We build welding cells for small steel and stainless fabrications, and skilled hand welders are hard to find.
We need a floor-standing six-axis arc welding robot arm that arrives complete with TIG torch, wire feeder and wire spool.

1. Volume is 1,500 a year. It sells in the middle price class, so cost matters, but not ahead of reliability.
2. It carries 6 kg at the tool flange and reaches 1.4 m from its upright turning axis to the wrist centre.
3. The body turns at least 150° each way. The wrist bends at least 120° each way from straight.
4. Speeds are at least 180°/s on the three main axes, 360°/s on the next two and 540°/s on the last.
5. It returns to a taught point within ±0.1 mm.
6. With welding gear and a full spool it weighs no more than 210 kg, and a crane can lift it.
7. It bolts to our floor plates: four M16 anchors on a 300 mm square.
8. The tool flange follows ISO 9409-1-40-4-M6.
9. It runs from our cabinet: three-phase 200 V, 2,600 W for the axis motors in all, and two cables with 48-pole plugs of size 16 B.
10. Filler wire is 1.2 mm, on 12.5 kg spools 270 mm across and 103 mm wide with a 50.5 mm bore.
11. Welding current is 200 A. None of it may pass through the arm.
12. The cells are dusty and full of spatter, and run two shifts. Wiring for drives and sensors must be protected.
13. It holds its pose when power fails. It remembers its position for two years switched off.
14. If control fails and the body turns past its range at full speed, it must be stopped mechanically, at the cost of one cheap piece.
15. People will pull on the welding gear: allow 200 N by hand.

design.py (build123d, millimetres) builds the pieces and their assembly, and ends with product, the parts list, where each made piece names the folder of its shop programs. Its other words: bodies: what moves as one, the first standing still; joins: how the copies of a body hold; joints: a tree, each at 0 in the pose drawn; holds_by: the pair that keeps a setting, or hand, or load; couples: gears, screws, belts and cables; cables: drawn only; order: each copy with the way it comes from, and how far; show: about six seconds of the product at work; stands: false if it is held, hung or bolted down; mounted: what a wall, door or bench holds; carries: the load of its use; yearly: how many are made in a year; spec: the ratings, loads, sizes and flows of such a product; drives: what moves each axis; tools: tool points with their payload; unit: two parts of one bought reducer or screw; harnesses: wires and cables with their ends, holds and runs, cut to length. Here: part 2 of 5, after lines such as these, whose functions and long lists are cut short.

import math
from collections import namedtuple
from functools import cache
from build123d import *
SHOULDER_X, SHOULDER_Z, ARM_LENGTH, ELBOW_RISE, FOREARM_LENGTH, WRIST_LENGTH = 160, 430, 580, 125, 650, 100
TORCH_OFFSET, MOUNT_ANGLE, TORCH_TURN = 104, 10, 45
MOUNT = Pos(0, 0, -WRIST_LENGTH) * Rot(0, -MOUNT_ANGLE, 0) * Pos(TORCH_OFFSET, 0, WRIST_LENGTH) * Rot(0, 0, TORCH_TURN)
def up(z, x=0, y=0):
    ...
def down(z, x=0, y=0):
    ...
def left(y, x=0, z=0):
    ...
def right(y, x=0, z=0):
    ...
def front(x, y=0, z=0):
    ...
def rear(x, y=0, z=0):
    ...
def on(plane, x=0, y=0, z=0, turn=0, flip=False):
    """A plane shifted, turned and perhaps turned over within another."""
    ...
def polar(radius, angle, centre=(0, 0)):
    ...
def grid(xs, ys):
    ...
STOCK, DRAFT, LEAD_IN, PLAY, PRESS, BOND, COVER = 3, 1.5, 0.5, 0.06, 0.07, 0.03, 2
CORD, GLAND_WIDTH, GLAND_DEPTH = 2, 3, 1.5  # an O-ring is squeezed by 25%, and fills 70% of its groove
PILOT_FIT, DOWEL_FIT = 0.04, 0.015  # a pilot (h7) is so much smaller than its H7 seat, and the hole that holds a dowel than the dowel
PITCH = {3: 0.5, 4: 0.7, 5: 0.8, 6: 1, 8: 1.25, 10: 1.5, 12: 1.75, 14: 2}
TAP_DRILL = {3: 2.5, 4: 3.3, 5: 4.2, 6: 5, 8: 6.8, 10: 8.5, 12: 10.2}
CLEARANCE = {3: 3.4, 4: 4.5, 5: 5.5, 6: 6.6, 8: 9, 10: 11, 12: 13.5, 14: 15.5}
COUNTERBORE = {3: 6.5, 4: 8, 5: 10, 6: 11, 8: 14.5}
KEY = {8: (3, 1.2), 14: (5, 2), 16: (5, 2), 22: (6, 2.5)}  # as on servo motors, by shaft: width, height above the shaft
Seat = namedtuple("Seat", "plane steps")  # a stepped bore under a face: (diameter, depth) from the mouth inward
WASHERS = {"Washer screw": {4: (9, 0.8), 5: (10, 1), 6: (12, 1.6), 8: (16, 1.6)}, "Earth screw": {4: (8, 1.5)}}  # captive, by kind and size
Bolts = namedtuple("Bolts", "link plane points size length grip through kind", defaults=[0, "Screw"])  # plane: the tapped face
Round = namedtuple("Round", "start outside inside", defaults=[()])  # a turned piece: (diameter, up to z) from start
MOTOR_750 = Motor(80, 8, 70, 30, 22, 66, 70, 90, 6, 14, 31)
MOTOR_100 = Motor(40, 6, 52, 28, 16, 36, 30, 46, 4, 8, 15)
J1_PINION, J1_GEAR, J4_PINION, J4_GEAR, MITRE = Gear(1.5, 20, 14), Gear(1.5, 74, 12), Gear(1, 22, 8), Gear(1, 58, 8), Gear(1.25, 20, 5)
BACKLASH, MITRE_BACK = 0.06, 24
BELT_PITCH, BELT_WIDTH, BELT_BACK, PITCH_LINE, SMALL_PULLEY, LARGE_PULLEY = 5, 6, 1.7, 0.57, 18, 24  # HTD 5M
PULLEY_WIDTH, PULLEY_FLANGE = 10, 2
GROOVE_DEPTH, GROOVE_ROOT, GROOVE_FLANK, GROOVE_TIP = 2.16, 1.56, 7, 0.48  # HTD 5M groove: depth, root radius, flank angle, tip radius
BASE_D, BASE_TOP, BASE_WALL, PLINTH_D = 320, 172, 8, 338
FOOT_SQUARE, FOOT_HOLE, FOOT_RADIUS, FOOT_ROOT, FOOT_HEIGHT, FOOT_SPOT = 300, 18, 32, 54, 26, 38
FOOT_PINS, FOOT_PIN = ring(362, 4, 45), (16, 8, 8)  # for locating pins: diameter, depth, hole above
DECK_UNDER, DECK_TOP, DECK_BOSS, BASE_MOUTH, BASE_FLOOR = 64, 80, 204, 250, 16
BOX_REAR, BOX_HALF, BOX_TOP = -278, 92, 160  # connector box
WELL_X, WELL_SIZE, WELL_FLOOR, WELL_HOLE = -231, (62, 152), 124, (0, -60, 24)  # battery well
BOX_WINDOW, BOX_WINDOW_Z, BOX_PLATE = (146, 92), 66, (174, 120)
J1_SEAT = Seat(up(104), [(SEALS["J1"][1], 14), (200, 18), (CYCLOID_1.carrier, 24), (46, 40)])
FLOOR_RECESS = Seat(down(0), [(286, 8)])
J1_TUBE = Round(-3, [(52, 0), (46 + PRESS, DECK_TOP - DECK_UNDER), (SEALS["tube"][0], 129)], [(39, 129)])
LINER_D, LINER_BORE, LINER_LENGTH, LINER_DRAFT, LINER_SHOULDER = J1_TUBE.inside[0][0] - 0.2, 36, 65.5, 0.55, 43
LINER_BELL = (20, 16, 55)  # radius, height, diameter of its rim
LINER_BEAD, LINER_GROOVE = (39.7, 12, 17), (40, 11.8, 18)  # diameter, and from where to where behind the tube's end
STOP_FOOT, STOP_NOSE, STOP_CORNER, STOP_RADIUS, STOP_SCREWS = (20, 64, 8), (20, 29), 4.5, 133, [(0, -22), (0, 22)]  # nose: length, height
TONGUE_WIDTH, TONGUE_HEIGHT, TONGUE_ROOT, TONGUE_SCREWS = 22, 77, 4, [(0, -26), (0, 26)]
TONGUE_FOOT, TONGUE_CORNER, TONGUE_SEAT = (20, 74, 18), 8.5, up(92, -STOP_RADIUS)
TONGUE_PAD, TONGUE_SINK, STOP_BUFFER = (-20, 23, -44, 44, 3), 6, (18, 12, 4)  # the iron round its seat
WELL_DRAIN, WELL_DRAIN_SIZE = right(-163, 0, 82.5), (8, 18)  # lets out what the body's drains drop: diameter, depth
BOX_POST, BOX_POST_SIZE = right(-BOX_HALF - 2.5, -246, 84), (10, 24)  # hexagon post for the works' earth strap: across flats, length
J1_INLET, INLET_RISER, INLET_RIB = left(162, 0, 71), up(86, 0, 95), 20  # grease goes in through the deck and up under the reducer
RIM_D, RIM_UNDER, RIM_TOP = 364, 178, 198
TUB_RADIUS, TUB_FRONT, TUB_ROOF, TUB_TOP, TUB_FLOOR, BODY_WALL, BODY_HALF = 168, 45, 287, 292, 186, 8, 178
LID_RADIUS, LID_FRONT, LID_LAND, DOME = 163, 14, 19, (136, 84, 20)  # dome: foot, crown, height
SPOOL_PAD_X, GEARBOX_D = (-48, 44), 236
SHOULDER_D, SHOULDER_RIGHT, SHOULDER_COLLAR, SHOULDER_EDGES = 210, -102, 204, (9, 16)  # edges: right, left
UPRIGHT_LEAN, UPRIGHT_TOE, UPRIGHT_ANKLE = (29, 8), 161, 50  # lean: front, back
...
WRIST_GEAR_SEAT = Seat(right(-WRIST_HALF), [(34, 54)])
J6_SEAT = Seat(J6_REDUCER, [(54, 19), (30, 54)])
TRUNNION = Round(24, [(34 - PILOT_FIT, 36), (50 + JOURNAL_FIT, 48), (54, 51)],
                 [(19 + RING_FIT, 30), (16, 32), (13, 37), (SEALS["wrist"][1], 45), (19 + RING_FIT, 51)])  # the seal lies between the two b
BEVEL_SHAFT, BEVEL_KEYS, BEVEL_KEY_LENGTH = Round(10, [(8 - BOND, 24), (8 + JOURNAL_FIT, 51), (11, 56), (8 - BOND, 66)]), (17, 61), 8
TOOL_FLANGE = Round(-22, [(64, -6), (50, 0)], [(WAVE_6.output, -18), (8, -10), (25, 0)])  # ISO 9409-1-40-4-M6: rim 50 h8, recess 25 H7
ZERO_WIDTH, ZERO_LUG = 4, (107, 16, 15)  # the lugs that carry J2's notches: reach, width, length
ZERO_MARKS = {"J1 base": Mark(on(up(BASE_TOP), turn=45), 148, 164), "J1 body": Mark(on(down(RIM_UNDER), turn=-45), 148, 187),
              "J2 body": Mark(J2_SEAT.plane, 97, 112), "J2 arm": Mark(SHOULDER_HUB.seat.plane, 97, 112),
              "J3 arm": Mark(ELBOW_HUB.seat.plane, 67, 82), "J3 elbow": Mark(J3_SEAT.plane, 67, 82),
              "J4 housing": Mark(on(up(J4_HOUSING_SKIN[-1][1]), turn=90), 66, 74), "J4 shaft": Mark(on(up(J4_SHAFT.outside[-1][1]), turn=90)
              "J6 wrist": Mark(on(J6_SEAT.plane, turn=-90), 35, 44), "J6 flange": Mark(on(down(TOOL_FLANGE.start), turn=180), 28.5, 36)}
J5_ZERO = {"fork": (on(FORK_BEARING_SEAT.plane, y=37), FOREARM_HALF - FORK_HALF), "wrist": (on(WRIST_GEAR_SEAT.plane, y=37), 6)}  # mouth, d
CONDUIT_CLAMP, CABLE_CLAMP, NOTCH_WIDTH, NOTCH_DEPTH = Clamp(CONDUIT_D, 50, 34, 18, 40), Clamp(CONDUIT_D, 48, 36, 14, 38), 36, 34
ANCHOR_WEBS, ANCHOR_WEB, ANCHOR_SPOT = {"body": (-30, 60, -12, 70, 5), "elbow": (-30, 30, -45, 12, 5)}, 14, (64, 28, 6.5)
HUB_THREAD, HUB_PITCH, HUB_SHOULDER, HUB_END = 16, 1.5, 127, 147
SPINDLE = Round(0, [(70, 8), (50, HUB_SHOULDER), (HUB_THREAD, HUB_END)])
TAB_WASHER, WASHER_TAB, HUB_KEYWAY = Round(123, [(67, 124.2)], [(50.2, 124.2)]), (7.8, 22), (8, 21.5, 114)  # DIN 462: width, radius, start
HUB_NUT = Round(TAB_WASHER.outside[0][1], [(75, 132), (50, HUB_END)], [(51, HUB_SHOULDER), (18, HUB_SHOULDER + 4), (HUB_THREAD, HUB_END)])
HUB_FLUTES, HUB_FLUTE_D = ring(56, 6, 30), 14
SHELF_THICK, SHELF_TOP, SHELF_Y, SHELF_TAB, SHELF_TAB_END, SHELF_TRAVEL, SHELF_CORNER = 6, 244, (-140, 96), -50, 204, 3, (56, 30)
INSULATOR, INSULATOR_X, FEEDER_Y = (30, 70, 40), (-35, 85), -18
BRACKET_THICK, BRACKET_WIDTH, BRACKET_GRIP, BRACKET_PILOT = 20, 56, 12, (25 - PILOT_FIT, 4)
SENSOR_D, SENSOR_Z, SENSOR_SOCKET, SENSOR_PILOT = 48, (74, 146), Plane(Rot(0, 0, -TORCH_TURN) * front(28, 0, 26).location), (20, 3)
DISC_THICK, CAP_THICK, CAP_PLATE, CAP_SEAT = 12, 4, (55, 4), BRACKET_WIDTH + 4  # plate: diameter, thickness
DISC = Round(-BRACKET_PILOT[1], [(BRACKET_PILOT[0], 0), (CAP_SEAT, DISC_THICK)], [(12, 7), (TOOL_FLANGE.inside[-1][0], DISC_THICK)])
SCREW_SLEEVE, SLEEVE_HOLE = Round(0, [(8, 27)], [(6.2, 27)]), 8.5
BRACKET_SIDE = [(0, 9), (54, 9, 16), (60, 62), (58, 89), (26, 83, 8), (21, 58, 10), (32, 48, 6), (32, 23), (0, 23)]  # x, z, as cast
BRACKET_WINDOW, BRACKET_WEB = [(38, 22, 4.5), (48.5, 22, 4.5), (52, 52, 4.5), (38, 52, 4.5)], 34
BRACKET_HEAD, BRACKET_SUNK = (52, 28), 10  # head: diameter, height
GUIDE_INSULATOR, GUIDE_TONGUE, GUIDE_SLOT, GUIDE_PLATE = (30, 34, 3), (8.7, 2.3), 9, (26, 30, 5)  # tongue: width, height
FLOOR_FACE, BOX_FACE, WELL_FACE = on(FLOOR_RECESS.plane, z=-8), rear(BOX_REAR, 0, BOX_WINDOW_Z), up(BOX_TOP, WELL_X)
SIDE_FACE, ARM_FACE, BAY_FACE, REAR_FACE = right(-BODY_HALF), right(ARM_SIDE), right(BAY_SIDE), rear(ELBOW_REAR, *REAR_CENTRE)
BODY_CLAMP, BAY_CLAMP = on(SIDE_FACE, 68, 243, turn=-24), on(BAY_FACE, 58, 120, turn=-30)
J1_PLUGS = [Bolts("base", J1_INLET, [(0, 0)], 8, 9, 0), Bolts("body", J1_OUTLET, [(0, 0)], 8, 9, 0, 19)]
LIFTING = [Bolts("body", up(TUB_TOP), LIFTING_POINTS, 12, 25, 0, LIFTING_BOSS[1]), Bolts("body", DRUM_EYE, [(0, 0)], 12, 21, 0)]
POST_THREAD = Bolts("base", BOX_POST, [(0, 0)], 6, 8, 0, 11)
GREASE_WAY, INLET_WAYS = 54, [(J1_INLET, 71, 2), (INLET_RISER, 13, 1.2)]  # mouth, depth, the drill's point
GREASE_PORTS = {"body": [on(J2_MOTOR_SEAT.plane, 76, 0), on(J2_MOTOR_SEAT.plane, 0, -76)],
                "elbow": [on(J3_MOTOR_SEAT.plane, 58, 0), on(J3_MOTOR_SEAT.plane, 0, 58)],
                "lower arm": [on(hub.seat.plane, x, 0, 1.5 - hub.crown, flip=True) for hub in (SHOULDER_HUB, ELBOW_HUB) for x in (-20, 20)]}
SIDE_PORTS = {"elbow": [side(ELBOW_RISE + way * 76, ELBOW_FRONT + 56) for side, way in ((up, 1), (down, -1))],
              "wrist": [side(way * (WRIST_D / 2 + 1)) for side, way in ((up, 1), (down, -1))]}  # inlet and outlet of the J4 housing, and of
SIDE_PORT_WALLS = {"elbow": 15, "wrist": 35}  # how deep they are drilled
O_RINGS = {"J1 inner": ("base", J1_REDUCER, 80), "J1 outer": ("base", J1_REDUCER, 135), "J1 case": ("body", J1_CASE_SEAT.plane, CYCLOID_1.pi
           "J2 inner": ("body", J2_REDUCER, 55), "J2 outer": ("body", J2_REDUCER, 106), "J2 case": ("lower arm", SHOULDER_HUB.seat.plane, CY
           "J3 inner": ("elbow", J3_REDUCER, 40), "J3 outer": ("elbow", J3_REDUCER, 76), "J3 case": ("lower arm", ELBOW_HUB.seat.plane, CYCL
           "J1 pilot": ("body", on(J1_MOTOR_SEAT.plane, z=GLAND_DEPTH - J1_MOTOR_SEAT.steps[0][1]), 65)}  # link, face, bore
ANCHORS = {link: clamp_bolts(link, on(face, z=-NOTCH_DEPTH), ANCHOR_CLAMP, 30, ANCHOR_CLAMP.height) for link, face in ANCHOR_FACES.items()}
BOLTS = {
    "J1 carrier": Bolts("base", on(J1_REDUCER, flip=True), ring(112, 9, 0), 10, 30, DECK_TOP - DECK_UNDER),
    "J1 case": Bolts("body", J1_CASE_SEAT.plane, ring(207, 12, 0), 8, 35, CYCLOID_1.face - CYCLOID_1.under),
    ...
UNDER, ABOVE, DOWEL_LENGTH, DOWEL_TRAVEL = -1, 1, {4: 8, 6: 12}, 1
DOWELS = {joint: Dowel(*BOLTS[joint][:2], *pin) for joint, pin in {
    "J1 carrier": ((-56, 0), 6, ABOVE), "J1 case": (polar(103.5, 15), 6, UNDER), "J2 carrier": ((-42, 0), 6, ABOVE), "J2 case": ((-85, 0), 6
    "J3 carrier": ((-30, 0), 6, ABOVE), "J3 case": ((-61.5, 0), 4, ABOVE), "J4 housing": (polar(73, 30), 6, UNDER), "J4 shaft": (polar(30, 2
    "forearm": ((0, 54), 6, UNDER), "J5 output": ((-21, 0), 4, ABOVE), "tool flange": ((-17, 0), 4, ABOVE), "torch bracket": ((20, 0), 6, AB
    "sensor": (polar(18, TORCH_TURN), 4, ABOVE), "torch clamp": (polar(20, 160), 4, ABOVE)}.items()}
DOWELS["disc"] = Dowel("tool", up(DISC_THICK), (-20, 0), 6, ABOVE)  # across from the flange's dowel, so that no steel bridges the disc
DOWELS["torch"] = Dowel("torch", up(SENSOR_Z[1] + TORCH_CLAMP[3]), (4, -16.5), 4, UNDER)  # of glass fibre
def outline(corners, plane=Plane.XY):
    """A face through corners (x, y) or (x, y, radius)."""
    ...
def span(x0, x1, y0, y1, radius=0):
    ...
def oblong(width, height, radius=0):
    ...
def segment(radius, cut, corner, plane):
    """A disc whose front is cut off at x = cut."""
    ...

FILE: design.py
def prism(corners, plane, height, mode=Mode.ADD):
    extrude(outline(corners, plane), height, mode=mode)


def drafted(face, height, edge=0, draft=DRAFT):
    """A pad that narrows as it rises, with a rounded top edge."""
    with BuildPart() as pad:
        extrude(face, height, taper=draft)
        if edge:
            fillet(pad.faces().sort_by(Axis(face.center(), face.normal_at()))[-1].edges(), edge)
    return pad.part


def blend(builder, radius, above=-math.inf):
    """Rounds the inside corners that the last feature has made."""
    fillet([edge for edge in builder.edges(Select.NEW) if edge.center().Z > above], radius)


def slab(corners, to_right, to_left, edge=(0, 0), draft=DRAFT):
    """An outline in x and z, drafted both ways from the parting at y = 0."""
    with BuildPart() as both:
        add(drafted(outline(corners, right(0)), to_right, edge[0], draft))
        add(drafted(outline([(c[0], -c[1], *c[2:]) for c in corners], left(0)), to_left, edge[1], draft))
    return both.part


def spun(profile, plane=Plane.XY):
    """The solid of a profile of (diameter, z) or (diameter, z, radius) about the plane's normal."""
    return Solid.revolve(outline([(p[0] / 2, *p[1:]) for p in profile], Plane.XZ), 360, Axis.Z).moved(plane.location)


def turn(profile, plane=Plane.XY, mode=Mode.ADD):
    section = outline([(p[0] / 2, *p[1:]) for p in profile], Plane.XZ).moved(plane.location)
    revolve(section, Axis(plane.origin, plane.z_dir), mode=mode)


def barrel(d, z0, z1, bore=0):
    return [(bore, z0), (d, z0), (d, z1), (bore, z1)]


def stairs(start, steps, way, edge=LEAD_IN):
    """Corners (diameter, z) of a stepped shaft (way 1) or bore (way -1), with its outer edges chamfered."""
    corners = []
    for k, (d, end) in enumerate(steps):
        before, after = (way * (d - steps[j][0]) if 0 <= j < len(steps) else math.inf for j in (k - 1, k + 1))
        first, last = (min(edge, rise / 2) if rise > 0 else 0 for rise in (before, after))
        corners += [(d - 2 * way * first, start), (d, start + first), (d, end - last), (d - 2 * way * last, end)]
        start = end
    return [c for k, c in enumerate(corners) if k == 0 or math.dist(c, corners[k - 1]) > 1e-6]


def contours(piece, edge=LEAD_IN):
    """The outside and the inside of a turned piece, both with z rising."""
    inside = stairs(piece.start, piece.inside, -1, edge) if piece.inside else [(0, piece.start), (0, piece.outside[-1][1])]
    return stairs(piece.start, piece.outside, 1, edge), inside


def profile(piece, edge=LEAD_IN):
    outside, inside = contours(piece, edge)
    return outside + inside[::-1]


def bore(seat, above=1):
    """Cuts a stepped seat, with a lead-in at each step."""
    corners, level = [(0, above), (seat.steps[0][0] + 2 * LEAD_IN, above)], 0
    for d, depth in seat.steps:
        corners += [(d + 2 * LEAD_IN, -level), (d, -level - LEAD_IN), (d, -depth)]
        level = depth
    turn(corners + [(0, -level)], on(seat.plane, turn=7), Mode.SUBTRACT)


def gland_circles(axis):
    """The face under a reducer's carrier, and the mean diameters of its two grooves."""
    rings = [O_RINGS[f"{axis} {name}"] for name in ("inner", "outer")]
    return rings[0][1], [size + GLAND_WIDTH for _, _, size in rings]


def glands(axis):
    face, circles = gland_circles(axis)
    for d in circles:
        turn(barrel(d + GLAND_WIDTH, -GLAND_DEPTH, 0, d - GLAND_WIDTH), face, Mode.SUBTRACT)


def holes(plane, points, section):
    add([spun(section, on(plane, x, y)) for x, y in points], mode=Mode.SUBTRACT)


def thread_depths(bolts):
    """How deep the thread and the drill's full diameter go."""
    pitch = PITCH[bolts.size]
    thread = bolts.through + 2 * pitch if bolts.through else math.ceil(bolts.length - bolts.grip + 1.5 * pitch)
    return thread, thread + 2 * pitch


def tapped_holes(bolts, plane):
    thread, drilled = thread_depths(bolts)
    core = TAP_DRILL[bolts.size]
    point = core / 2 * math.tan(math.radians(20))
    section = [(0, 0), (bolts.size, 0), (bolts.size, -thread), (core, -thread), (core, -drilled), (0, -drilled - point)]
    return [spun(section, on(plane, x, y)) for x, y in bolts.points]


def tap(bolts, plane=None):
    add(tapped_holes(bolts, plane or bolts.plane), mode=Mode.SUBTRACT)


def tap_all(*names, more=()):
    add([hole for bolts in [*(BOLTS[name] for name in names), *more] for hole in tapped_holes(bolts, bolts.plane)], mode=Mode.SUBTRACT)


def washer(bolts):
    return WASHERS.get(bolts.kind, {}).get(bolts.size, (0, 0))


def counterbore(bolts):
    return max(COUNTERBORE[bolts.size], washer(bolts)[0] + 1)


def clear(bolts, plane=None, sunk=0):
    """Clearance holes through the gripped piece, counterbored over the height sunk."""
    d, top = CLEARANCE[bolts.size], bolts.grip
    head = [(counterbore(bolts), top), (counterbore(bolts), top + sunk)] if sunk else []
    holes(plane or bolts.plane, bolts.points, [(0, 0), (d, 0), (d, top), *head, (0, top + sunk)])


def ream(mouth, depth, d, deeper=2):
    """A reamed hole; the drill is 0.2 under its nominal size, and goes deeper."""
    drill, floor = round(d) - 0.2, -depth - deeper
    holes(mouth, [(0, 0)], [(0, 0), (d, 0), (d, -depth), (drill, -depth), (drill, floor), (0, floor - drill / 2 * math.tan(math.radians(20)))])


def dowel_seat(joint, side, plane=None):
    """Mouth, depth and diameter of the dowel's hole on that side of the joint's face."""
    pin = DOWELS[joint]
    tight = side == pin.tight
    return on(plane or pin.plane, *pin.point, flip=side == ABOVE), DOWEL_LENGTH[pin.d] / 2 + 0.5 * (not tight), pin.d - DOWEL_FIT * tight


def dowel_slot(joint, plane):
    """A reducer is centred by its pilot, so its dowel lies in a radial slot and only clocks it."""
    pin = DOWELS[joint]
    _, depth, d = dowel_seat(joint, -pin.tight)
    prism(oblong(d + 2 * DOWEL_TRAVEL, d, d / 2), on(plane, *pin.point, turn=math.degrees(math.atan2(*pin.point[::-1]))), -pin.tight * depth, Mode.SUBTRACT)


def zero_notch(mark):
    return span(mark.start, mark.end, -ZERO_WIDTH / 2, ZERO_WIDTH / 2, ZERO_WIDTH / 2)


def zero_marks(*names):
    for mark in (ZERO_MARKS[name] for name in names):
        prism(zero_notch(mark), mark.plane, -mark.depth, Mode.SUBTRACT)


def zero_lug(name):
    reach, width, length = ZERO_LUG
    return drafted(outline(oblong(width, length, 3), Plane(ZERO_MARKS[name].plane.location * front(reach - 12, 0, -length / 2 - 0.5).location)), 12, 2)


def stop_foot(play=0):
    """The outline of the stop block's foot or, with play, of its pocket."""
    return oblong(STOP_FOOT[0] + play, STOP_FOOT[1] + play, STOP_CORNER)


def tongue_foot(play=0):
    """The outline of the stop tongue's foot or, with play, of its pocket, which leaves more room beside the plate's rolled faces."""
    return oblong(TONGUE_FOOT[0] + bool(play), TONGUE_FOOT[1] + play, TONGUE_CORNER)


def within(plane, other):
    """The other plane, as a piece that is placed on the first sees it."""
    return Plane(plane.location.inverse() * other.location)


def even(rows, count):
    """Rows at even steps, on curves through the given ones that never overshoot them."""
    steps = [b[0] - a[0] for a, b in zip(rows, rows[1:])]
    rates = [[(v - u) / h for u, v in zip(a, b)] for a, b, h in zip(rows, rows[1:], steps)]
    slopes = [rates[0], *([2 * p * q / (p + q) if p * q > 0 else 0 for p, q in zip(a, b)] for a, b in zip(rates, rates[1:])), rates[-1]]
    out = []
    for i in range(count):
        at = rows[0][0] + i * sum(steps) / (count - 1)
        k = max(j for j in range(len(steps)) if rows[j][0] <= at)
        h, t = steps[k], (at - rows[k][0]) / steps[k]
        out.append([(1 + 2 * t) * (1 - t) ** 2 * a + t * (1 - t) ** 2 * h * p + t * t * (3 - 2 * t) * b + t * t * (t - 1) * h * q
                    for a, b, p, q in zip(rows[k], rows[k + 1], slopes[k], slopes[k + 1])])
    return out


def cast_section(u0, u1, half, radius, plane):
    """A rounded section from u0 to u1 that leans in to both sides of the parting."""
    lean = half * math.tan(math.radians(DRAFT))
    return outline([(u0, 0), (u0 + lean, -half, radius), (u1 - lean, -half, radius), (u1, 0), (u1 - lean, half, radius), (u0 + lean, half, radius)], plane)


def strip(path, thick, radius, plane):
    """The edge of a bent sheet whose middle follows the path; radius is the inside of each bend."""
    spots = [Vector(*p) for p in path]
    ways = [(b - a).normalized() for a, b in zip(spots, spots[1:])]
    sides = {1: [], -1: []}
    for spot, before, after in zip(spots, ways[:1] + ways, ways + ways[-1:]):
        mitre, bend = Vector(0, 0, 1).cross(before + after) / (1 + before.dot(after)), before.cross(after).Z
        for side, corners in sides.items():
            corner = spot + mitre * (side * thick / 2)
            corners.append((corner.X, corner.Y, 0 if abs(bend) < 1e-9 else radius + thick * (side * bend < 0)))
    return outline(sides[-1] + sides[1][::-1], plane)


def keyway(shaft, z0, z1):
    width, proud = KEY[shaft]
    prism(span(0, shaft / 2 + proud + 0.2, -width / 2, width / 2), up(z0), z1 - z0, Mode.SUBTRACT)


def key(shaft, z0, z1):
    width, proud = KEY[shaft]
    prism(span(0, shaft / 2 + proud, -width / 2, width / 2), up(z0), z1 - z0)


def half_tooth(module, teeth, radius, backlash=BACKLASH):
    """Half the angle of an involute tooth of 20 degrees at that radius."""
    pitch, pressure = module * teeth / 2, math.radians(20)
    there = math.acos(min(1, pitch * math.cos(pressure) / radius))
    return math.degrees((math.pi * module / 2 - backlash) / (2 * pitch) + math.tan(pressure) - pressure - math.tan(there) + there)


def tooth_gaps(gear):
    """What the hob takes from a blank, as one face; a tooth stands on +x."""
    pitch = gear.module * gear.teeth / 2
    root, tip = pitch - 1.25 * gear.module, pitch + 1.1 * gear.module
    start = max(root, pitch * math.cos(math.radians(20)))
    radii = [root] * (start > root) + [start + (tip - start) * k / 4 for k in range(5)]
    flanks = [[Vector(polar(r, 360 * k / gear.teeth + side * half_tooth(gear.module, gear.teeth, r))) for r in radii[::-side]]
              for k in range(gear.teeth) for side in (-1, 1)]
    edges = [e for a, b in zip(flanks, flanks[1:] + flanks[:1]) for e in (Edge.make_spline(a), Edge.make_line(a[-1], b[0]))]
    return Face(Wire.make_circle(tip + 1), [Wire(edges)])


def notch(clamp):
    """The way out for the conduit that this clamp holds."""
    return span(-NOTCH_WIDTH / 2, NOTCH_WIDTH / 2, *((0, 80) if clamp is BODY_CLAMP else (-70, 0)), 8)


def anchor_web(link):
    """Takes the web for that link's anchor clamp out of its core."""
    prism(span(*ANCHOR_WEBS[link]), on(ANCHORS[link].plane, z=STOCK), -STOCK - ANCHOR_WEB, Mode.SUBTRACT)


def anchor_seat(link):
    prism(oblong(*ANCHOR_SPOT), ANCHORS[link].plane, STOCK, Mode.SUBTRACT)
    tap(ANCHORS[link])


def motor_outline(motor, margin=0):
    half, cut = motor.square / 2 + margin, motor.square / 10
    return [polar(math.hypot(half, half - cut), 90 * k + side * math.degrees(math.atan2(half - cut, half))) for k in range(4) for side in (-1, 1)]


# ---------------------------------------------------------------- castings
@cache
def base_skin():
    """The base as moulded, with stock on its fitting faces."""
    inner, top, foot = BASE_D - 2 * BASE_WALL, BASE_TOP + STOCK, FOOT_SQUARE / math.sqrt(2)
    with BuildPart() as skin:
        turn([(0, -STOCK), (PLINTH_D + 2, -STOCK), (PLINTH_D, FOOT_HEIGHT - 5, 4), (BASE_D + 5, FOOT_HEIGHT - 2, 3), (BASE_D - 2, top), (0, top)])
        lug = [(110, -FOOT_ROOT), (foot + FOOT_RADIUS, -FOOT_RADIUS + 4, 26), (foot + FOOT_RADIUS, FOOT_RADIUS - 4, 26), (110, FOOT_ROOT)]
        add([drafted(outline(lug, on(up(-STOCK), turn=45 + 90 * k)), FOOT_HEIGHT + STOCK + 2, 4) for k in range(4)])
        blend(skin, 2.5, above=0)
        add(drafted(outline(span(BOX_REAR - 5.5, -100, -BOX_HALF - 3, BOX_HALF + 3, 10), up(-STOCK)), BOX_TOP + 2 * STOCK, draft=1.1))
        blend(skin, 2.5, above=0)
        prism([(-13, -BOX_POST.origin.Z - STOCK), (13, -BOX_POST.origin.Z - STOCK), (10, 10, 9), (-10, 10, 9)], BOX_POST, -4)
        collar = J1_SEAT.plane.origin.Z + STOCK
        turn([(0, DECK_TOP + STOCK), (140, DECK_TOP + STOCK), (146, 89), (190, 89), (196, 93), (207, 93), (209, collar), (231, collar),
              (234, DECK_TOP - 2, 5), (inner - 4, DECK_TOP - 2, 5), (inner + 1, top), (0, top)], mode=Mode.SUBTRACT)  # reducer well
        add(drafted(outline(span(*TONGUE_PAD), up(DECK_TOP - 4, -STOP_RADIUS)), TONGUE_SEAT.origin.Z + TONGUE_SINK - DECK_TOP + 4, 2))
        add(drafted(outline(oblong(WELL_SIZE[0] - 4, WELL_SIZE[1] - 4, 8), down(BOX_TOP + STOCK, WELL_X)), BOX_TOP - WELL_FLOOR, 3), mode=Mode.SUBTRACT)
    return skin.part


@cache
def base_room():
    """The cable room under the deck and in the connector box."""
    inner, ceiling = BASE_D - 2 * BASE_WALL + 2, DECK_UNDER + 4
    with BuildPart() as room:
        turn([(0, -STOCK), (BASE_MOUTH, -STOCK), (BASE_MOUTH, BASE_FLOOR), (inner, BASE_FLOOR, 5), (inner, ceiling, 5),
              (DECK_BOSS + 8, ceiling), (DECK_BOSS, DECK_UNDER - STOCK), (0, DECK_UNDER - STOCK)])
        prism(oblong(2 * BOX_HALF - 16, 106, 8), rear(-168, 0, 65), -168 - BOX_REAR - 14)
        prism(oblong(120, 44, 8), rear(-120, 0, 41), 60)
        prism(oblong(*BOX_WINDOW, 8), on(BOX_FACE, z=-16), 26)
        prism(oblong(INLET_RIB, INLET_RIB - 2, 4), J1_INLET, INLET_RISER.origin.Y - J1_INLET.origin.Y, Mode.SUBTRACT)
    return room.part


def make_base():
    with BuildPart() as base:
        add(base_skin())
        add(base_room(), mode=Mode.SUBTRACT)
        for face in (down(0), up(BASE_TOP), BOX_FACE):
            split(bisect_by=face, keep=Keep.BOTTOM)
        turn(barrel(640, BOX_TOP, BOX_TOP + 10, BASE_D + 2), mode=Mode.SUBTRACT)
        prism(tongue_foot(PLAY), TONGUE_SEAT, TONGUE_SINK + 1, Mode.SUBTRACT)
        turn(barrel(240, 0, 10), J1_SEAT.plane, Mode.SUBTRACT)
        turn(barrel(DECK_BOSS + 12, 0, 10), down(DECK_UNDER), Mode.SUBTRACT)
        bore(J1_SEAT)
        bore(FLOOR_RECESS)
        prism(oblong(*WELL_SIZE, 8.5), up(WELL_FLOOR, WELL_X), 40, Mode.SUBTRACT)
        holes(up(WELL_FLOOR, WELL_X), [WELL_HOLE[:2]], barrel(WELL_HOLE[2], -14, 0))
        feet = grid(*[(-FOOT_SQUARE / 2, FOOT_SQUARE / 2)] * 2)  # for M16 anchors
        holes(up(FOOT_HEIGHT), feet, [(0, -FOOT_HEIGHT), (FOOT_HOLE, -FOOT_HEIGHT), (FOOT_HOLE, 0), (FOOT_SPOT, 0), (FOOT_SPOT, 5), (0, 5)])
        pin, depth, above = FOOT_PIN
        holes(up(0), FOOT_PINS, [(0, 0), (pin, 0), (pin, depth), (above, depth + 2.4), (above, FOOT_HEIGHT + 5), (0, FOOT_HEIGHT + 5)])
        clear(BOLTS["J1 carrier"])
        ream(*dowel_seat("J1 carrier", ABOVE))
        zero_marks("J1 base")
        holes(WELL_DRAIN, [(0, 0)], [(0, 0), (WELL_DRAIN_SIZE[0], 0), (WELL_DRAIN_SIZE[0], -WELL_DRAIN_SIZE[1]), (0, -WELL_DRAIN_SIZE[1] - 1.5)])
        glands("J1")
        tap(J1_PLUGS[0])
        for mouth, depth, point in INLET_WAYS:
            holes(mouth, [(0, 0)], [(0, 0), (TAP_DRILL[8], 0), (TAP_DRILL[8], -depth), (0, -depth - point)])
        tap_all("floor cover", "connector plate", "battery cover", "board", "base stop", "base tie", "base earth", more=[POST_THREAD])
    return base.part


def upright_side(wall=0):
    """The outline of upright and shoulder drum in x and z."""
    radius, centre, (ahead, behind) = SHOULDER_D / 2 - wall, (SHOULDER_X, SHOULDER_Z), UPRIGHT_LEAN
    chin, nape, quarter = polar(radius, -ahead, centre), polar(radius, 180 - behind, centre), (180 + ahead - behind) / 4
    crown = [(*polar(radius / math.cos(math.radians(quarter)), k * quarter - ahead, centre), radius) for k in (1, 3)]
    toe, heel = UPRIGHT_TOE - wall, nape[0] - (nape[1] - TUB_FLOOR) * math.tan(math.radians(behind))
    return [(heel, TUB_FLOOR), (toe, TUB_FLOOR), (toe, chin[1] - (chin[0] - toe) / math.tan(math.radians(ahead)), UPRIGHT_ANKLE), *crown]

def turntable():
    """The rim, with the gearbox under it."""
    parting, under = RIM_UNDER - STOCK, J1_CASE_SEAT.plane.origin.Z - STOCK
    return spun([(0, 167), (170, 167, 4), (174, under), (GEARBOX_D - 2, under), (GEARBOX_D, parting), (RIM_D + 1, parting), (RIM_D - 1, RIM_TOP, 6),
                 (0, RIM_TOP)])


def shoulder_skin():
    """The upright that leans forward from the turntable and flows into the shoulder drum."""
    with BuildPart() as skin:
        extrude(outline(upright_side(), right(0)), BODY_HALF, both=True)
        prism(UPRIGHT_FRONT, front(0), 2 * SHOULDER_X, Mode.INTERSECT)
        for side, radius in zip((-1, 1), SHOULDER_EDGES):
            band = [edge for face in skin.faces() if abs(face.normal_at().Y) < 1e-6 and face.center().Z > TUB_FLOOR + 1 for edge in face.edges()]
            fillet([edge for face in skin.faces() if side * face.normal_at().Y > 0.1 for edge in face.edges() if edge in band], radius)
        prism(oblong(600, 600), up(RIM_TOP), -40)
        blend(skin, 5)
        split(bisect_by=up(RIM_TOP))
        turn([(0, -20), (SHOULDER_COLLAR + 1, -20), (SHOULDER_COLLAR, STOCK), (0, STOCK)], on(J2_SEAT.plane, turn=-90))
        turn([(0, -6), (174, -6), (172, STOCK), (0, STOCK)], J2_MOTOR_SEAT.plane)
    return skin.part


@cache
def body_skin():
    """The turntable with the tub round the J1 motor, the cable duct on its right, the spool's pad on its left and the shoulder."""
    parting = up(RIM_UNDER - STOCK)
    height = TUB_ROOF - parting.origin.Z
    with BuildPart() as skin:
        add(turntable())
        add(drafted(segment(TUB_RADIUS + 2, TUB_FRONT, 20, parting), height, 3))
        blend(skin, 5, above=RIM_UNDER)
        add(drafted(segment(LID_RADIUS + 1, LID_FRONT + 1, 12, up(TUB_ROOF - 4)), TUB_TOP + STOCK - TUB_ROOF + 4))
        add(drafted(outline(DUCT_SIDE, right(-40)), BODY_HALF + STOCK - 40, DUCT_EDGE, 0).split(parting))
        add(drafted(outline(span(*SPOOL_PAD_X, 130, BODY_HALF + 5.5, 8), parting), height - 5, 3))
        add(shoulder_skin())
        add(drafted(outline(CHEEK, right(CHEEK_Y[1])), CHEEK_Y[1] - CHEEK_Y[0], 6, 0))
        turn([(0, -10), (LIFTING_BOSS[0], -10), (LIFTING_BOSS[0] - 2, 0, 1), (0, 0)], DRUM_EYE)
        add(zero_lug("J2 body"))
    return skin.part


@cache
def body_room():
    """The room in tub, duct and upright."""
    floor = up(TUB_FLOOR + STOCK)
    height = TUB_ROOF - BODY_WALL - floor.origin.Z
    with BuildPart() as room:
        extrude(outline(upright_side(BODY_WALL + 1), right(0)), BODY_HALF, both=True)
        prism(span(0, 80, -BODY_HALF, BODY_HALF), floor, height - 2)
        prism(UPRIGHT_ROOM, front(0), 2 * SHOULDER_X, Mode.INTERSECT)
        turn(barrel(SHOULDER_COLLAR, -2 * BODY_HALF, 0), on(J2_SEAT.plane, turn=90), Mode.SUBTRACT)
        prism(span(*STOP_BOSS), up(TUB_FLOOR), RIM_TOP - TUB_FLOOR, Mode.SUBTRACT)
        add(drafted(segment(TUB_RADIUS - BODY_WALL + 1, TUB_FRONT - BODY_WALL, 14, floor), height, 4))
        add(drafted(outline(DUCT_ROOM, right(-30)), BODY_HALF - 40, 4, 0))
        prism(CHEEK_ROOM, right(CHEEK_Y[1]), CHEEK_Y[1] - CHEEK_Y[0] - BODY_WALL - 2)
        extrude(segment(LID_RADIUS - LID_LAND, LID_FRONT - 12, 12, up(TUB_ROOF - 20)), TUB_TOP + STOCK - TUB_ROOF + 20)
        prism(SIDE_WINDOW, on(SIDE_FACE, z=-20), 30)
        anchor_web("body")
        boss, drop = LIFTING_BOSS
        holes(up(TUB_TOP), LIFTING_POINTS, [(0, -drop), (boss - 2, -drop, 3), (boss, STOCK), (0, STOCK)])
    return room.part


def make_turning_body():
    with BuildPart() as body:
        add(body_skin())
        add(body_room(), mode=Mode.SUBTRACT)
        for face in (SIDE_FACE, left(BODY_HALF)):
            split(bisect_by=face, keep=Keep.BOTTOM)
        turn([(0, -10), (500, -10), (500, 38), (GEARBOX_D + 2, 38), (GEARBOX_D + 2, 0), (0, 0)], on(J1_CASE_SEAT.plane, flip=True), Mode.SUBTRACT)
        prism(span(-180, LID_FRONT + 4, -180, 180), up(TUB_TOP), 10, Mode.SUBTRACT)
        prism(MOTOR_PAD, up(TUB_FLOOR), 6, Mode.SUBTRACT)
        turn(barrel(SHOULDER_D, 0, 10), J2_SEAT.plane, Mode.SUBTRACT)
        turn(barrel(176, 0, 70), J2_MOTOR_SEAT.plane, Mode.SUBTRACT)
        for seat in (J1_CASE_SEAT, J1_MOTOR_SEAT, J2_SEAT, J2_MOTOR_SEAT):
            bore(seat)
        prism(notch(BODY_CLAMP), BODY_CLAMP, -NOTCH_DEPTH, Mode.SUBTRACT)
        anchor_seat("body")
        holes(up(RIM_UNDER), DRAINS, barrel(DRAIN_D, 0, 14))
        clear(BOLTS["J2 carrier"])
        for joint, side in (("J1 case", UNDER), ("J2 carrier", ABOVE)):
            ream(*dowel_seat(joint, side))
        zero_marks("J1 body", "J2 body")
        prism(stop_foot(PLAY), BOLTS["body stop"].plane, STOP_FOOT[2], Mode.SUBTRACT)
        glands("J2")
        tap_all("J1 case", "J1 motor", "body stop", "body cover", "side cover", "J2 motor", "spool stand", "body tie", "body earth",
                more=[J1_PLUGS[1], *LIFTING])
        for port in GREASE_PORTS["body"]:
            grease_way(port)
    return body.part


def grease_plug(port):
    return Bolts("", port, [(0, 0)], 6, 6, 0)


def grease_way(port):
    tap(grease_plug(port))
    holes(port, [(0, 0)], barrel(TAP_DRILL[6], -GREASE_WAY, 0))


def side_ports(link, plane=Plane.XY):
    """The threads of the grease plugs in a round wall, from a face just clear of it."""
    return [grease_plug(on(within(plane, port), z=1))._replace(grip=-1) for port in SIDE_PORTS[link]]


def side_ways(link, plane=Plane.XY):
    for plug in side_ports(link, plane):
        tap(plug)
        holes(plug.plane, plug.points, barrel(TAP_DRILL[plug.size], -SIDE_PORT_WALLS[link], 0))


def arm_sections(rows, count):
    return [cast_section(outer, inner, half, r, on(up(z), turn=90)) for z, outer, inner, half, r in even(rows, count)]


def pad_thread(seat):
    return Bolts("", seat, [(0, 0)], *PAD_STUD, 0)


@cache
def arm_skin():
    """The lower arm, cranked out to the right between its hubs."""
    with BuildPart() as skin:
        loft(arm_sections(ARM_ROWS, 28))
        for hub in (SHOULDER_HUB, ELBOW_HUB):
            turn([(0, STOCK), (hub.d, STOCK), (hub.d, -hub.rim, 5), (0, -hub.crown)], on(hub.seat.plane, turn=90 if hub is SHOULDER_HUB else -90))
            blend(skin, 4)
        for seat, pad in [*((seat, STOP_PAD) for seat in PAD_SEATS), (LOW_PAD_SEAT, LOW_PAD)]:
            turn([(0, -22), (pad.d - 2, -22), (pad.d - 4, 0), (0, 0)], seat)
        add(zero_lug("J2 arm"))
        add(drafted(outline(HUB_RIB, right(HUB_RIB_Y[0])), HUB_RIB_Y[0] - HUB_RIB_Y[1], 3))
    return skin.part


@cache
def arm_room():
    """The hollow of the arm and the trough in which the conduit lies; the core joins them through three windows in the web."""
    (floor, low), (_, high) = TROUGH_FLOOR[0], TROUGH_FLOOR[-1]
    with BuildPart() as room:
        loft(arm_sections(ARM_ROOM, 16))
        extrude(outline(TROUGH_FLOOR + [(y + ARM_WEB, z) for y, z in TROUGH_FLOOR[::-1]], front(0)), 60, both=True, mode=Mode.SUBTRACT)
        extrude(outline([*TROUGH_FLOOR, (-215, high), (-215, low)], front(0)), TROUGH_WIDTH / 2, both=True)
        for z in CORE_WINDOWS:
            turn(barrel(CORE_WINDOW_D, -1, ARM_WEB + 1), left(floor, 0, z))
        turn([(0, -4), (EARTH_BOSS_D + 1, -4), (EARTH_BOSS_D, STOCK), (0, STOCK)], EARTH_BOSS, Mode.SUBTRACT)
    return room.part


def hub_plug(port):
    return grease_plug(port)._replace(through=10)


def hub_sump(hub):
    return spun(barrel(HUB_SUMP[0], -hub.seat.steps[-1][1] - HUB_SUMP[1], 0), hub.seat.plane)


def make_lower_arm():
    with BuildPart() as arm:
        add(arm_skin())
        add(arm_room(), mode=Mode.SUBTRACT)
        split(bisect_by=ARM_FACE, keep=Keep.BOTTOM)
        for hub in (SHOULDER_HUB, ELBOW_HUB):
            turn(barrel(hub.d + 4, 0, 10), hub.seat.plane, Mode.SUBTRACT)
            bore(hub.seat)
            add(hub_sump(hub), mode=Mode.SUBTRACT)
        clear(BOLTS["J2 case"], sunk=60)
        clear(BOLTS["J3 case"], sunk=40)
        for joint in ("J2 case", "J3 case"):
            ream(*dowel_seat(joint, ABOVE), deeper=0)
        zero_marks("J2 arm", "J3 arm")
        turn(barrel(2 * EARTH_BOSS_D, 0, 2 * STOCK), EARTH_BOSS, Mode.SUBTRACT)
        tap_all("arm cover", "lower arm earth", more=[*map(pad_thread, [*PAD_SEATS, LOW_PAD_SEAT]), *map(hub_plug, GREASE_PORTS["lower arm"])])
    return arm.part


def elbow_sections(wall=0):
    """The housing across J4; with a wall, its room. Top and keel lean in to both sides of the parting."""
    sections, lean = [], math.tan(math.radians(DRAFT))
    for x, low, top, *sides, keel, crown in even(ELBOW_ROWS, 13):
        (y0, y1, y2, y3), low, top = (side - wall for side in sides), low + 1.5 * wall, top - wall
        sections.append(outline([(0, low), (y2, low + y2 * lean, keel - 1.25 * wall), (y3, top - y3 * lean, crown - 1.25 * wall), (0, top),
                                 (-y1, top - y1 * lean, crown - 1.25 * wall), (-y0, low + y0 * lean, keel - 1.25 * wall)], front(x)))
    return sections


def motor_relief(wall=0):
    (back, low), (ahead, _), (_, high, radius), _ = MOTOR_RELIEF
    corners = [(back, low), (ahead + wall + 2, low), (ahead + wall + 2, high + wall + 2, radius + wall), (back, high + wall + 2)]
    return drafted(outline(corners, right(ELBOW_LEFT + 20)), ELBOW_LEFT + 22 - J3_MOTOR.origin.Y + wall, 3 + wall)


@cache
def elbow_skin():
    """Drum on J3, barrel on J4, and the cable bay that reaches over the lower arm."""
    to_right, to_left = STOCK - ELBOW_RIGHT, J3_MOTOR.origin.Y + STOCK
    with BuildPart() as skin:
        loft(elbow_sections())
        add(motor_relief(), mode=Mode.SUBTRACT)
        add(slab(span(ELBOW_ROWS[0][0] + 0.2, ELBOW_ROWS[-1][0] - 0.2, -100, 250), 100, 100, draft=1.1), mode=Mode.INTERSECT)
        turn([(0, -to_left), (ELBOW_D + 1, -to_left, 8), (ELBOW_D + 3, 0), (ELBOW_D, to_right), (0, to_right)], on(right(0), turn=90))
        add(drafted(outline(BAY, right(-6)), STOCK - BAY_SIDE - 6, 7, 1.1))
        add(slab(span(ELBOW_FRONT - LUG_THICK - 2, ELBOW_FRONT + 5, 180, LUG_TOP + 2, 5), 118, 6))
        add(slab(span(ELBOW_REAR - 4.5, ELBOW_REAR + LUG_THICK, 196, SHELF_TOP - SHELF_THICK + STOCK, 3), 42, 34))
    return skin.part


@cache
def elbow_room():
    """The room for the J4 motor and the harness, with its three openings."""
    with BuildPart() as room:
        loft(elbow_sections(ELBOW_WALL))
        add(motor_relief(ELBOW_WALL), mode=Mode.SUBTRACT)
        add(slab(span(ELBOW_REAR + REAR_WALL, ELBOW_FRONT - NOSE_WALL, 20, 250), 100, 100, draft=1.1), mode=Mode.INTERSECT)
        turn(barrel(ELBOW_D, -100, 100), on(right(0), turn=-90), Mode.SUBTRACT)
        add(drafted(outline(BAY_ROOM, right(-12)), -BAY_SIDE - 22, 4, 1.1))
        prism(BAY_WINDOW, on(BAY_FACE, z=-12), 12 + STOCK)
        prism(oblong(*REAR_WINDOW, 10), on(REAR_FACE, z=-14), 20)
        turn([(0, -30), (128, -30), (128, -16), (120, -14), (120, 8), (0, 8)], on(NOSE, turn=90))
        prism(span(*LEDGE, 4), on(LEDGE_FACE, z=STOCK), -STOCK - LEDGE_THICK, Mode.SUBTRACT)
        anchor_web("elbow")
    return room.part


def make_elbow_housing():
    with BuildPart() as elbow:
        add(elbow_skin())
        add(elbow_room(), mode=Mode.SUBTRACT)
        for face in (NOSE, REAR_FACE, BAY_FACE):
            split(bisect_by=face, keep=Keep.BOTTOM)
        turn(barrel(ELBOW_D + 4, 0, 10), J3_SEAT.plane, Mode.SUBTRACT)
        turn(barrel(ELBOW_D - 8, 0, 10), J3_MOTOR_SEAT.plane, Mode.SUBTRACT)
        for seat in (J3_SEAT, J3_MOTOR_SEAT, J4_SEAT):
            bore(seat)
        prism(notch(BAY_CLAMP), BAY_CLAMP, -NOTCH_DEPTH, Mode.SUBTRACT)
        anchor_seat("elbow")
        prism(oblong(2 * LUG_THICK, 100), BOLTS["shelf rear"].plane, 2 * STOCK, Mode.SUBTRACT)
        clear(BOLTS["J3 carrier"])
        for joint, side in (("J3 carrier", ABOVE), ("J4 housing", UNDER)):
            ream(*dowel_seat(joint, side))
        zero_marks("J3 elbow")
        prism(span(*LEDGE_CUT), LEDGE_FACE, STOCK, Mode.SUBTRACT)
        glands("J3")
        tap_all("J3 motor", "bay cover", "rear cover", "J4 housing", "shelf front", "shelf rear", "elbow tie", "elbow earth")
        for port in GREASE_PORTS["elbow"]:
            grease_way(port)
    return elbow.part


def forearm_section(x, radius, wall):
    """Four arcs that pass through the seams of the covers."""
    half, lean = FOREARM_WIDTH / 2, math.radians(DRAFT)
    centre = FOREARM_RADIUS - math.sqrt(radius ** 2 - (radius - SHELL_HEIGHT) ** 2)
    high = centre + (radius - wall) / math.cos(lean) + (half - radius) * math.tan(lean)
    return cast_section(-high, high, half - wall, radius - wall, on(front(x), turn=90))


@cache
def forearm_form(wall=0):
    """Casting and covers as one body, with a round end about J5."""
    sections = [forearm_section(x, radius, wall) for x, radius in even(FOREARM_ROWS, 14)]
    with BuildPart() as form:
        loft(sections)
        revolve(sections[-1].split(Plane.XY), Axis((FOREARM_LENGTH, 0, 0), (0, 1, 0)), 180)
    return form.part


@cache
def forearm_skin():
    """The forearm as moulded, with stock on its root and under its covers."""
    spigot, back, wide = -ROOT_SPIGOT[1] - STOCK, FOREARM_ROOT + ROOT_THICK + 2, FOREARM_HALF + STOCK
    side = [(FOREARM_ROOT - 1.5, 80), (back - 1, 80), (back, wide, 3), (720, wide)]
    with BuildPart() as skin:
        add(forearm_form())
        extrude(outline([(FOREARM_ROOT - 3.5, 0), *side, *((x, -y, *r) for x, y, *r in side[::-1])]), 80, both=True, mode=Mode.INTERSECT)
        turn([(0, spigot - 3), (82, spigot + 1), (84, 0), (0, 0)], on(front(FOREARM_ROOT), turn=20))
    return skin.part


@cache
def forearm_room():
    """The motor room with a window to each side."""
    half = FOREARM_HALF - FOREARM_SIDE
    with BuildPart() as room:
        add(forearm_form(FOREARM_WALL))
        extrude(outline(span(FOREARM_ROOT + ROOT_THICK, FOREARM_LENGTH - FORK_DEPTH - FOREARM_WALL, -half, half, 5)), 80, both=True, mode=Mode.INTERSECT)
        turn(barrel(FOREARM_THROAT, -10, ROOT_THICK + 1), on(front(FOREARM_ROOT), turn=20))
        extrude(outline(FOREARM_WINDOW, right(0)), FOREARM_HALF + STOCK, both=True)
    return room.part


def fork_gap():
    with BuildPart() as gap:
        extrude(outline(span(FOREARM_LENGTH - FORK_DEPTH, FOREARM_LENGTH + 80, -FORK_WAY, FORK_WAY, 10)), 60, both=True)
        for side in (left(FORK_HALF, FOREARM_LENGTH), right(-FORK_HALF, FOREARM_LENGTH)):
            turn([(0, 0), (FORK_BOSS, 0), (FORK_BOSS + 6, 6), (0, 6)], side, Mode.SUBTRACT)
    return gap.part


def make_forearm():
    spigot, length = ROOT_SPIGOT
    with BuildPart() as forearm:
        add(forearm_skin())
        add(forearm_room(), mode=Mode.SUBTRACT)
        add(fork_gap(), mode=Mode.SUBTRACT)
        for side in (left(FOREARM_HALF), right(-FOREARM_HALF)):
            prism(span(FOREARM_ROOT + ROOT_THICK, 720, -60, 60), side, SHELL_HEIGHT + 2, Mode.SUBTRACT)
        turn([(0, -20), (0, -length), (spigot - 2 * LEAD_IN, -length), (spigot, LEAD_IN - length), (spigot, 0), (FOREARM_WIDTH + 10, 0), (FOREARM_WIDTH + 10, -20)],
             on(front(FOREARM_ROOT), turn=20), Mode.SUBTRACT)
        for face in (J5_MOTOR, J6_MOTOR):
            prism(oblong(*PLATE_WAY), face, PLATE_SINK, Mode.SUBTRACT)
        bore(J5_SEAT)
        bore(FORK_BEARING_SEAT)
        clear(BOLTS["forearm"])
        ream(*dowel_seat("forearm", ABOVE))
        ream(*J5_ZERO["fork"], ZERO_WIDTH)
        tap_all("J5 plate", "J6 plate", "J5 reducer", "left shell", "right shell", "right nose", "forearm tie", "forearm earth")
    return forearm.part


@cache
def wrist_skin():
    half = WRIST_HALF + 2
    with BuildPart() as skin:
        turn([(0, -half), (WRIST_D, -half, 4), (WRIST_D + 3, 0), (WRIST_D, half, 4), (0, half)], on(left(0), turn=180))
        turn([(0, 0), (WRIST_NECK_D, 0), (WRIST_NECK_D, WRIST_NOSE - 13, 6), (WRIST_NOSE_D, WRIST_NOSE - 4, 6), (WRIST_NOSE_D, WRIST_NOSE + 2), (0, WRIST_NOSE + 2)], front(0))
    return skin.part


def make_wrist_body():
    with BuildPart() as wrist:
        add(wrist_skin())
        for seat in (WRIST_DRIVE_SEAT, WRIST_GEAR_SEAT, J6_SEAT):
            turn(barrel(WRIST_D + 2, 0, 5), seat.plane, Mode.SUBTRACT)
            bore(seat)
        clear(BOLTS["J5 output"])
        ream(*dowel_seat("J5 output", ABOVE))
        ream(*J5_ZERO["wrist"], ZERO_WIDTH)
        zero_marks("J6 wrist")
        tap(BOLTS["trunnion"])
        tap(BOLTS["J6 reducer"])
        side_ways("wrist")
    return wrist.part


def j4_housing_contours():
    (spigot, start), *middle, (tip, end) = J4_HOUSING_SKIN
    outside = [(spigot - 2 * LEAD_IN, start), (spigot, start + LEAD_IN), *middle, (tip, end - LEAD_IN), (tip - 2 * LEAD_IN, end)]
    return outside, stairs(start, J4_HOUSING_BORE, -1)


def make_j4_housing():
    outside, inside = j4_housing_contours()
    with BuildPart() as housing:
        turn(outside + inside[::-1], on(Plane.XY, turn=30))
        turn(J4_HOUSING_ROOM, on(Plane.XY, turn=30), Mode.SUBTRACT)
        clear(BOLTS["J4 housing"], Plane.XY, sunk=J4_HOUSING_SKIN[-1][1] - BOLTS["J4 housing"].grip)
        ream(*dowel_seat("J4 housing", ABOVE, Plane.XY))
        zero_marks("J4 housing")
        tap(BOLTS["J4 reducer"], within(NOSE, BOLTS["J4 reducer"].plane))
        side_ways("elbow", NOSE)
    return housing.part


def mounted(plane):
    """A plane of the torch's frame, as the flange sees it."""
    return Plane(MOUNT * plane.location)


def bracket_skin():
    half, sole, (head, height) = BRACKET_WEB / 2, -BRACKET_PILOT[1] - 2, BRACKET_HEAD
    with BuildPart() as skin:
        add(slab(BRACKET_SIDE, half, half, (4, 4)))
        for face, way in ((left(-half), -1), (right(half), 1)):
            add(drafted(outline([(x, way * z, r) for x, z, r in BRACKET_WINDOW], face), half), mode=Mode.SUBTRACT)
        turn([(0, sole - 1), (BRACKET_WIDTH + 2, sole + 1), (BRACKET_WIDTH + 2, BRACKET_GRIP + 2), (0, BRACKET_GRIP + 4)], up(DISC_THICK))
        turn([(0, -height - 2), (head, -height, 3), (head, 3, 2), (0, 5)], on(mounted(up(SENSOR_Z[0])), turn=-TORCH_TURN))
    return skin.part


def sleeve_holes():
    bolts = BOLTS["torch bracket"]
    holes(bolts.plane, bolts.points, barrel(SLEEVE_HOLE, 0, bolts.grip))


def make_torch_bracket():
    (pilot, length), (recess, depth), head = BRACKET_PILOT, SENSOR_PILOT, mounted(BOLTS["sensor"].plane)
    with BuildPart() as bracket:
        add(bracket_skin())
        split(bisect_by=head)
        split(bisect_by=down(DISC_THICK), keep=Keep.BOTTOM)
        turn([(0, -length), (pilot - 2 * LEAD_IN, -length), (pilot, LEAD_IN - length), (pilot, 0), (0, 0)], up(DISC_THICK))
        turn(barrel(CAP_SEAT, BRACKET_GRIP, BRACKET_THICK + 1), up(DISC_THICK), Mode.SUBTRACT)
        bore(Seat(on(head, flip=True), [(recess, depth + 0.5)]))
        sleeve_holes()
        clear(BOLTS["sensor"], head, sunk=BRACKET_SUNK)
        ream(*dowel_seat("disc", ABOVE))
        ream(*dowel_seat("sensor", ABOVE, head))
    return bracket.part


@cache
def shell_form(wall=0):
    """The outside of a forearm cover or, with a wall, the room in it. Its rear end closes on the root flange, over the heads of that flange's screws."""
    with BuildPart() as form:
        add(forearm_form(wall).moved(left(FOREARM_HALF).location.inverse()))
        split(bisect_by=Plane.XY)
        split(bisect_by=front(SHELL_START).rotated((0, SHELL_DRAFT, 0)))
        for side, way in ((right, 1), (left, -1)):
            split(bisect_by=side(way * SHELL_RIM).rotated((way * SHELL_DRAFT, 0, 0)))
        half, floor = 5 + wall, SHELL_SEAT * (not wall)
        scallop = [(-half, -half, half), (half, -half, half), (half, 20), (-half, 20)]  # sinks each screw head
        add([drafted(outline(scallop, on(up(SHELL_HEIGHT + 1, x, y), turn=180 * (y > 0) if y else 90, flip=True)), SHELL_HEIGHT + 1 - floor, draft=SHELL_DRAFT)
             for x, y in SHELL_SCREWS + SHELL_NOSE], mode=Mode.SUBTRACT)
    return form.part


def make_forearm_cover():
    with BuildPart() as cover:
        add(shell_form())
        add(shell_form(SHELL_WALL), mode=Mode.SUBTRACT)
        for name in ("left shell", "left nose"):
            clear(BOLTS[name], Plane.XY)
    return cover.part


# ---------------------------------------------------------------- turned and milled pieces
def plain(piece, edge=LEAD_IN):
    with BuildPart() as part:
        turn(profile(piece, edge))
    return part.part


def make_j1_cable_tube():
    d, near, far = LINER_GROOVE
    with BuildPart() as tube:
        turn(profile(J1_TUBE, 1))
        for mouth in tube_mouths():
            turn(barrel(d, -far, -near), mouth, Mode.SUBTRACT)
    return tube.part


def tube_mouths():
    return down(J1_TUBE.start), up(J1_TUBE.outside[-1][1])


def liner_contours():
    """The outside and the inside of a liner, from the end of its sleeve to the mouth of its bell."""
    (bead, near, far), (radius, height, rim), taper = LINER_BEAD, LINER_BELL, 2 * math.tan(math.radians(LINER_DRAFT))
    end, behind, before, root = ((LINER_D - taper * depth, -depth) for depth in (LINER_LENGTH, far, near, 0))
    outside = [end, behind, (bead, -near - 2), (bead, -near), before, root, (LINER_SHOULDER - 0.4, 0), (LINER_SHOULDER, height / 2, 10), (rim, height - 1), (rim, height)]
    tail = LINER_BORE - taper * LINER_LENGTH
    return outside, [(tail + 2 * LEAD_IN, -LINER_LENGTH), (tail, 1 - LINER_LENGTH), (LINER_BORE + taper * radius, radius, radius), (LINER_BORE + 3 * radius, radius)]


def make_j1_liner():
    outside, inside = liner_contours()
    with BuildPart() as part:
        turn([(0, -LINER_LENGTH), *outside, (0, outside[-1][1])])
        turn([(0, -LINER_LENGTH), *inside, (0, inside[-1][1])], mode=Mode.SUBTRACT)
    return part.part


def make_j4_cable_tube():
    return plain(J4_TUBE, 0.6)


def make_j1_pinion():
    with BuildPart() as pinion:
        turn(profile(J1_PINION_BLANK))
        extrude(tooth_gaps(J1_PINION), J1_PINION.width, dir=(0, 0, 1), mode=Mode.SUBTRACT)
        keyway(MOTOR_750.shaft, 0, 30)
    return pinion.part


def make_j1_centre_gear():
    with BuildPart() as gear:
        turn(profile(J1_GEAR_BLANK))
        extrude(tooth_gaps(J1_GEAR), J1_GEAR.width, dir=(0, 0, 1), mode=Mode.SUBTRACT)
        clear(BOLTS["J1 gear"], Plane.XY)
    return gear.part


def make_j4_pinion():
    with BuildPart() as pinion:
        turn(profile(J4_PINION_BLANK))
        extrude(tooth_gaps(J4_PINION), J4_PINION.width, dir=(0, 0, 1), mode=Mode.SUBTRACT)
        keyway(MOTOR_100.shaft, 0, J4_PINION.width)
    return pinion.part


def make_j4_gear():
    with BuildPart() as gear:
        turn(profile(J4_GEAR_BLANK))
        extrude(tooth_gaps(J4_GEAR), J4_GEAR.width, dir=(0, 0, 1), mode=Mode.SUBTRACT)
        clear(BOLTS["J4 gear"], down(J4_GEAR.width))
    return gear.part


def make_j4_shaft():
    reducer, forearm = (within(front(ELBOW_FRONT), BOLTS[joint].plane) for joint in ("J4 shaft", "forearm"))
    with BuildPart() as shaft:
        turn(profile(J4_SHAFT))
        clear(BOLTS["J4 shaft"], reducer)
        ream(*dowel_seat("J4 shaft", ABOVE, reducer))
        tap(BOLTS["forearm"], forearm)
        ream(*dowel_seat("forearm", UNDER, forearm))
        zero_marks("J4 shaft")
    return shaft.part

def pulley_d(teeth):
    return round(teeth * BELT_PITCH / math.pi - 2 * PITCH_LINE, 2)


def pulley_blank(teeth):
    return Round(0, [(pulley_d(teeth) + 5, PULLEY_FLANGE), (pulley_d(teeth), PULLEY_WIDTH)], [(MOTOR_100.shaft, PULLEY_WIDTH)])


def pulley_section(teeth):
    """The toothed outline: round roots, flaring flanks and rounded tips."""
    radius = pulley_d(teeth) / 2
    apex = (radius - GROOVE_DEPTH + GROOVE_ROOT - GROOVE_ROOT / math.sin(math.radians(GROOVE_FLANK)), 0)
    groove = outline([(*apex, GROOVE_ROOT), *(polar(radius + 1 - apex[0], side * GROOVE_FLANK, apex) for side in (-1, 1))])
    with BuildSketch() as section:
        Circle(radius)
        with PolarLocations(0, teeth):
            add(groove, mode=Mode.SUBTRACT)
        fillet([corner for corner in section.vertices() if math.hypot(corner.X, corner.Y) > radius - 0.01], GROOVE_TIP)
    return section.face()


def pulley(teeth):
    """One flange only: the two pulleys of a belt face opposite ways."""
    grooves = Face(Wire.make_circle(pulley_d(teeth)), [pulley_section(teeth).outer_wire()]).moved(Pos(0, 0, PULLEY_FLANGE))
    with BuildPart() as part:
        turn(profile(pulley_blank(teeth)))
        extrude(grooves, PULLEY_WIDTH, dir=(0, 0, 1), mode=Mode.SUBTRACT)
        keyway(MOTOR_100.shaft, 0, PULLEY_WIDTH)
    return part.part


def make_small_pulley():
    return pulley(SMALL_PULLEY)


def make_large_pulley():
    return pulley(LARGE_PULLEY)


def make_trunnion():
    with BuildPart() as trunnion:
        turn(profile(TRUNNION))
        clear(BOLTS["trunnion"], up(WRIST_HALF))
    return trunnion.part


def make_bevel_shaft():
    width, proud = KEY[8]
    with BuildPart() as shaft:
        turn(profile(BEVEL_SHAFT), on(Plane.XY, turn=180))
        with BuildSketch(front(4 + proud - width)):
            with Locations([(0, z) for z in BEVEL_KEYS]):
                SlotOverall(BEVEL_KEY_LENGTH, width, rotation=90)
        extrude(amount=width, mode=Mode.SUBTRACT)
    return shaft.part


def make_tool_flange():
    with BuildPart() as flange:
        turn(profile(TOOL_FLANGE))
        clear(BOLTS["tool flange"])
        tap(BOLTS["torch bracket"])
        for joint, side in (("tool flange", ABOVE), ("torch bracket", UNDER)):
            ream(*dowel_seat(joint, side))
        zero_marks("J6 flange")
    return flange.part


def make_j4_gear_case():
    floor = up(GEAR_CASE_HEIGHT - GEAR_CASE_DEPTH)
    with BuildPart() as case:
        turn(profile(GEAR_CASE))
        turn(barrel(J4_GEAR_BLANK.outside[0][0] + 2 * GEAR_ROOM, 0, GEAR_CASE_DEPTH), floor, Mode.SUBTRACT)
        turn(barrel(MOTOR_100.pilot, 0, GEAR_CASE_HEIGHT), up(0, 0, J4_OFFSET), Mode.SUBTRACT)
        clear(BOLTS["J4 reducer"], Plane.XY)
        tap(BOLTS["J4 motor"], down(0, 0, J4_OFFSET))
    return case.part


def make_stop_block():
    with BuildPart() as block:
        prism(stop_foot(), Plane.XY, STOP_FOOT[2])
        prism(oblong(STOP_FOOT[0], STOP_NOSE[0]), Plane.XY, STOP_NOSE[1])
        clear(BOLTS["body stop"], Plane.XY)
    return block.part


def tongue_blank(stock=0):
    """The tongue as it is cut from plate, with that stock on the sole and the ends of its foot."""
    thick, length, foot = TONGUE_FOOT
    side = [(length / 2 + stock, -stock), (length / 2 + stock, foot), (TONGUE_WIDTH / 2, foot, TONGUE_ROOT), (TONGUE_WIDTH / 2, TONGUE_HEIGHT)]
    with BuildPart() as blank:
        prism(side + [(-y, *rest) for y, *rest in side[::-1]], front(-thick / 2), thick)
    return blank.part


def make_stop_tongue():
    with BuildPart() as tongue:
        add(tongue_blank())
        prism(tongue_foot(), Plane.XY, TONGUE_HEIGHT, Mode.INTERSECT)
        clear(BOLTS["base stop"], Plane.XY)
    return tongue.part


def make_stop_buffer():
    with BuildPart() as buffer:
        prism(oblong(*STOP_BUFFER[:2]), Plane.XY, STOP_BUFFER[2])
    return buffer.part


def hub_keyway():
    """The floor of the keyway for the tab washer, and its outline."""
    width, radius, start = HUB_KEYWAY
    return rear(-radius), span(-width / 2, width / 2, start, HUB_SHOULDER + width, width / 2)


def make_spool_spindle():
    with BuildPart() as spindle:
        turn(profile(SPINDLE, 1))
        tap(BOLTS["spindle"], down(0))
        floor, corners = hub_keyway()
        prism(corners, floor, 5, Mode.SUBTRACT)
    return spindle.part


def make_hub_nut():
    with BuildPart() as nut:
        turn(profile(HUB_NUT, 1))
        holes(Plane.XY, HUB_FLUTES, barrel(HUB_FLUTE_D, HUB_NUT.outside[0][1], HUB_END))
    return nut.part


def insulator_threads():
    """The screws from below and from above don't meet, so the feeder stays insulated."""
    below, above = BOLTS["insulators"], BOLTS["feeder"]
    return [bolts._replace(plane=plane, points=[(0, y) for _, y in bolts.points[:2]]) for bolts, plane in ((below, down(0)), (above, up(INSULATOR[2])))]


def make_insulator():
    with BuildPart() as block:
        prism(oblong(*INSULATOR[:2]), Plane.XY, INSULATOR[2])
        for bolts in insulator_threads():
            tap(bolts)
    return block.part


def make_insulating_disc():
    """Both faces are those of ISO 9409-1-40-4-M6."""
    with BuildPart() as disc:
        turn(profile(DISC))
        sleeve_holes()
        for joint, side in (("torch bracket", ABOVE), ("disc", UNDER)):
            ream(*dowel_seat(joint, side))
    return disc.part


def make_insulating_cap():
    with BuildPart() as cap:
        turn(barrel(BRACKET_WIDTH, 0, CAP_THICK))
        sleeve_holes()
    return cap.part


def guide_tongue():
    width = GUIDE_TONGUE[0]
    return oblong(width, math.dist(*BOLTS["guide arm"].points) + width, width / 2)


def make_guide_insulator():
    with BuildPart() as plate:
        prism(oblong(*GUIDE_INSULATOR[:2], 2), Plane.XY, -GUIDE_INSULATOR[2])
        prism(guide_tongue(), Plane.XY, GUIDE_TONGUE[1])
        clear(BOLTS["guide arm"], up(-GUIDE_INSULATOR[2]))
    return plate.part
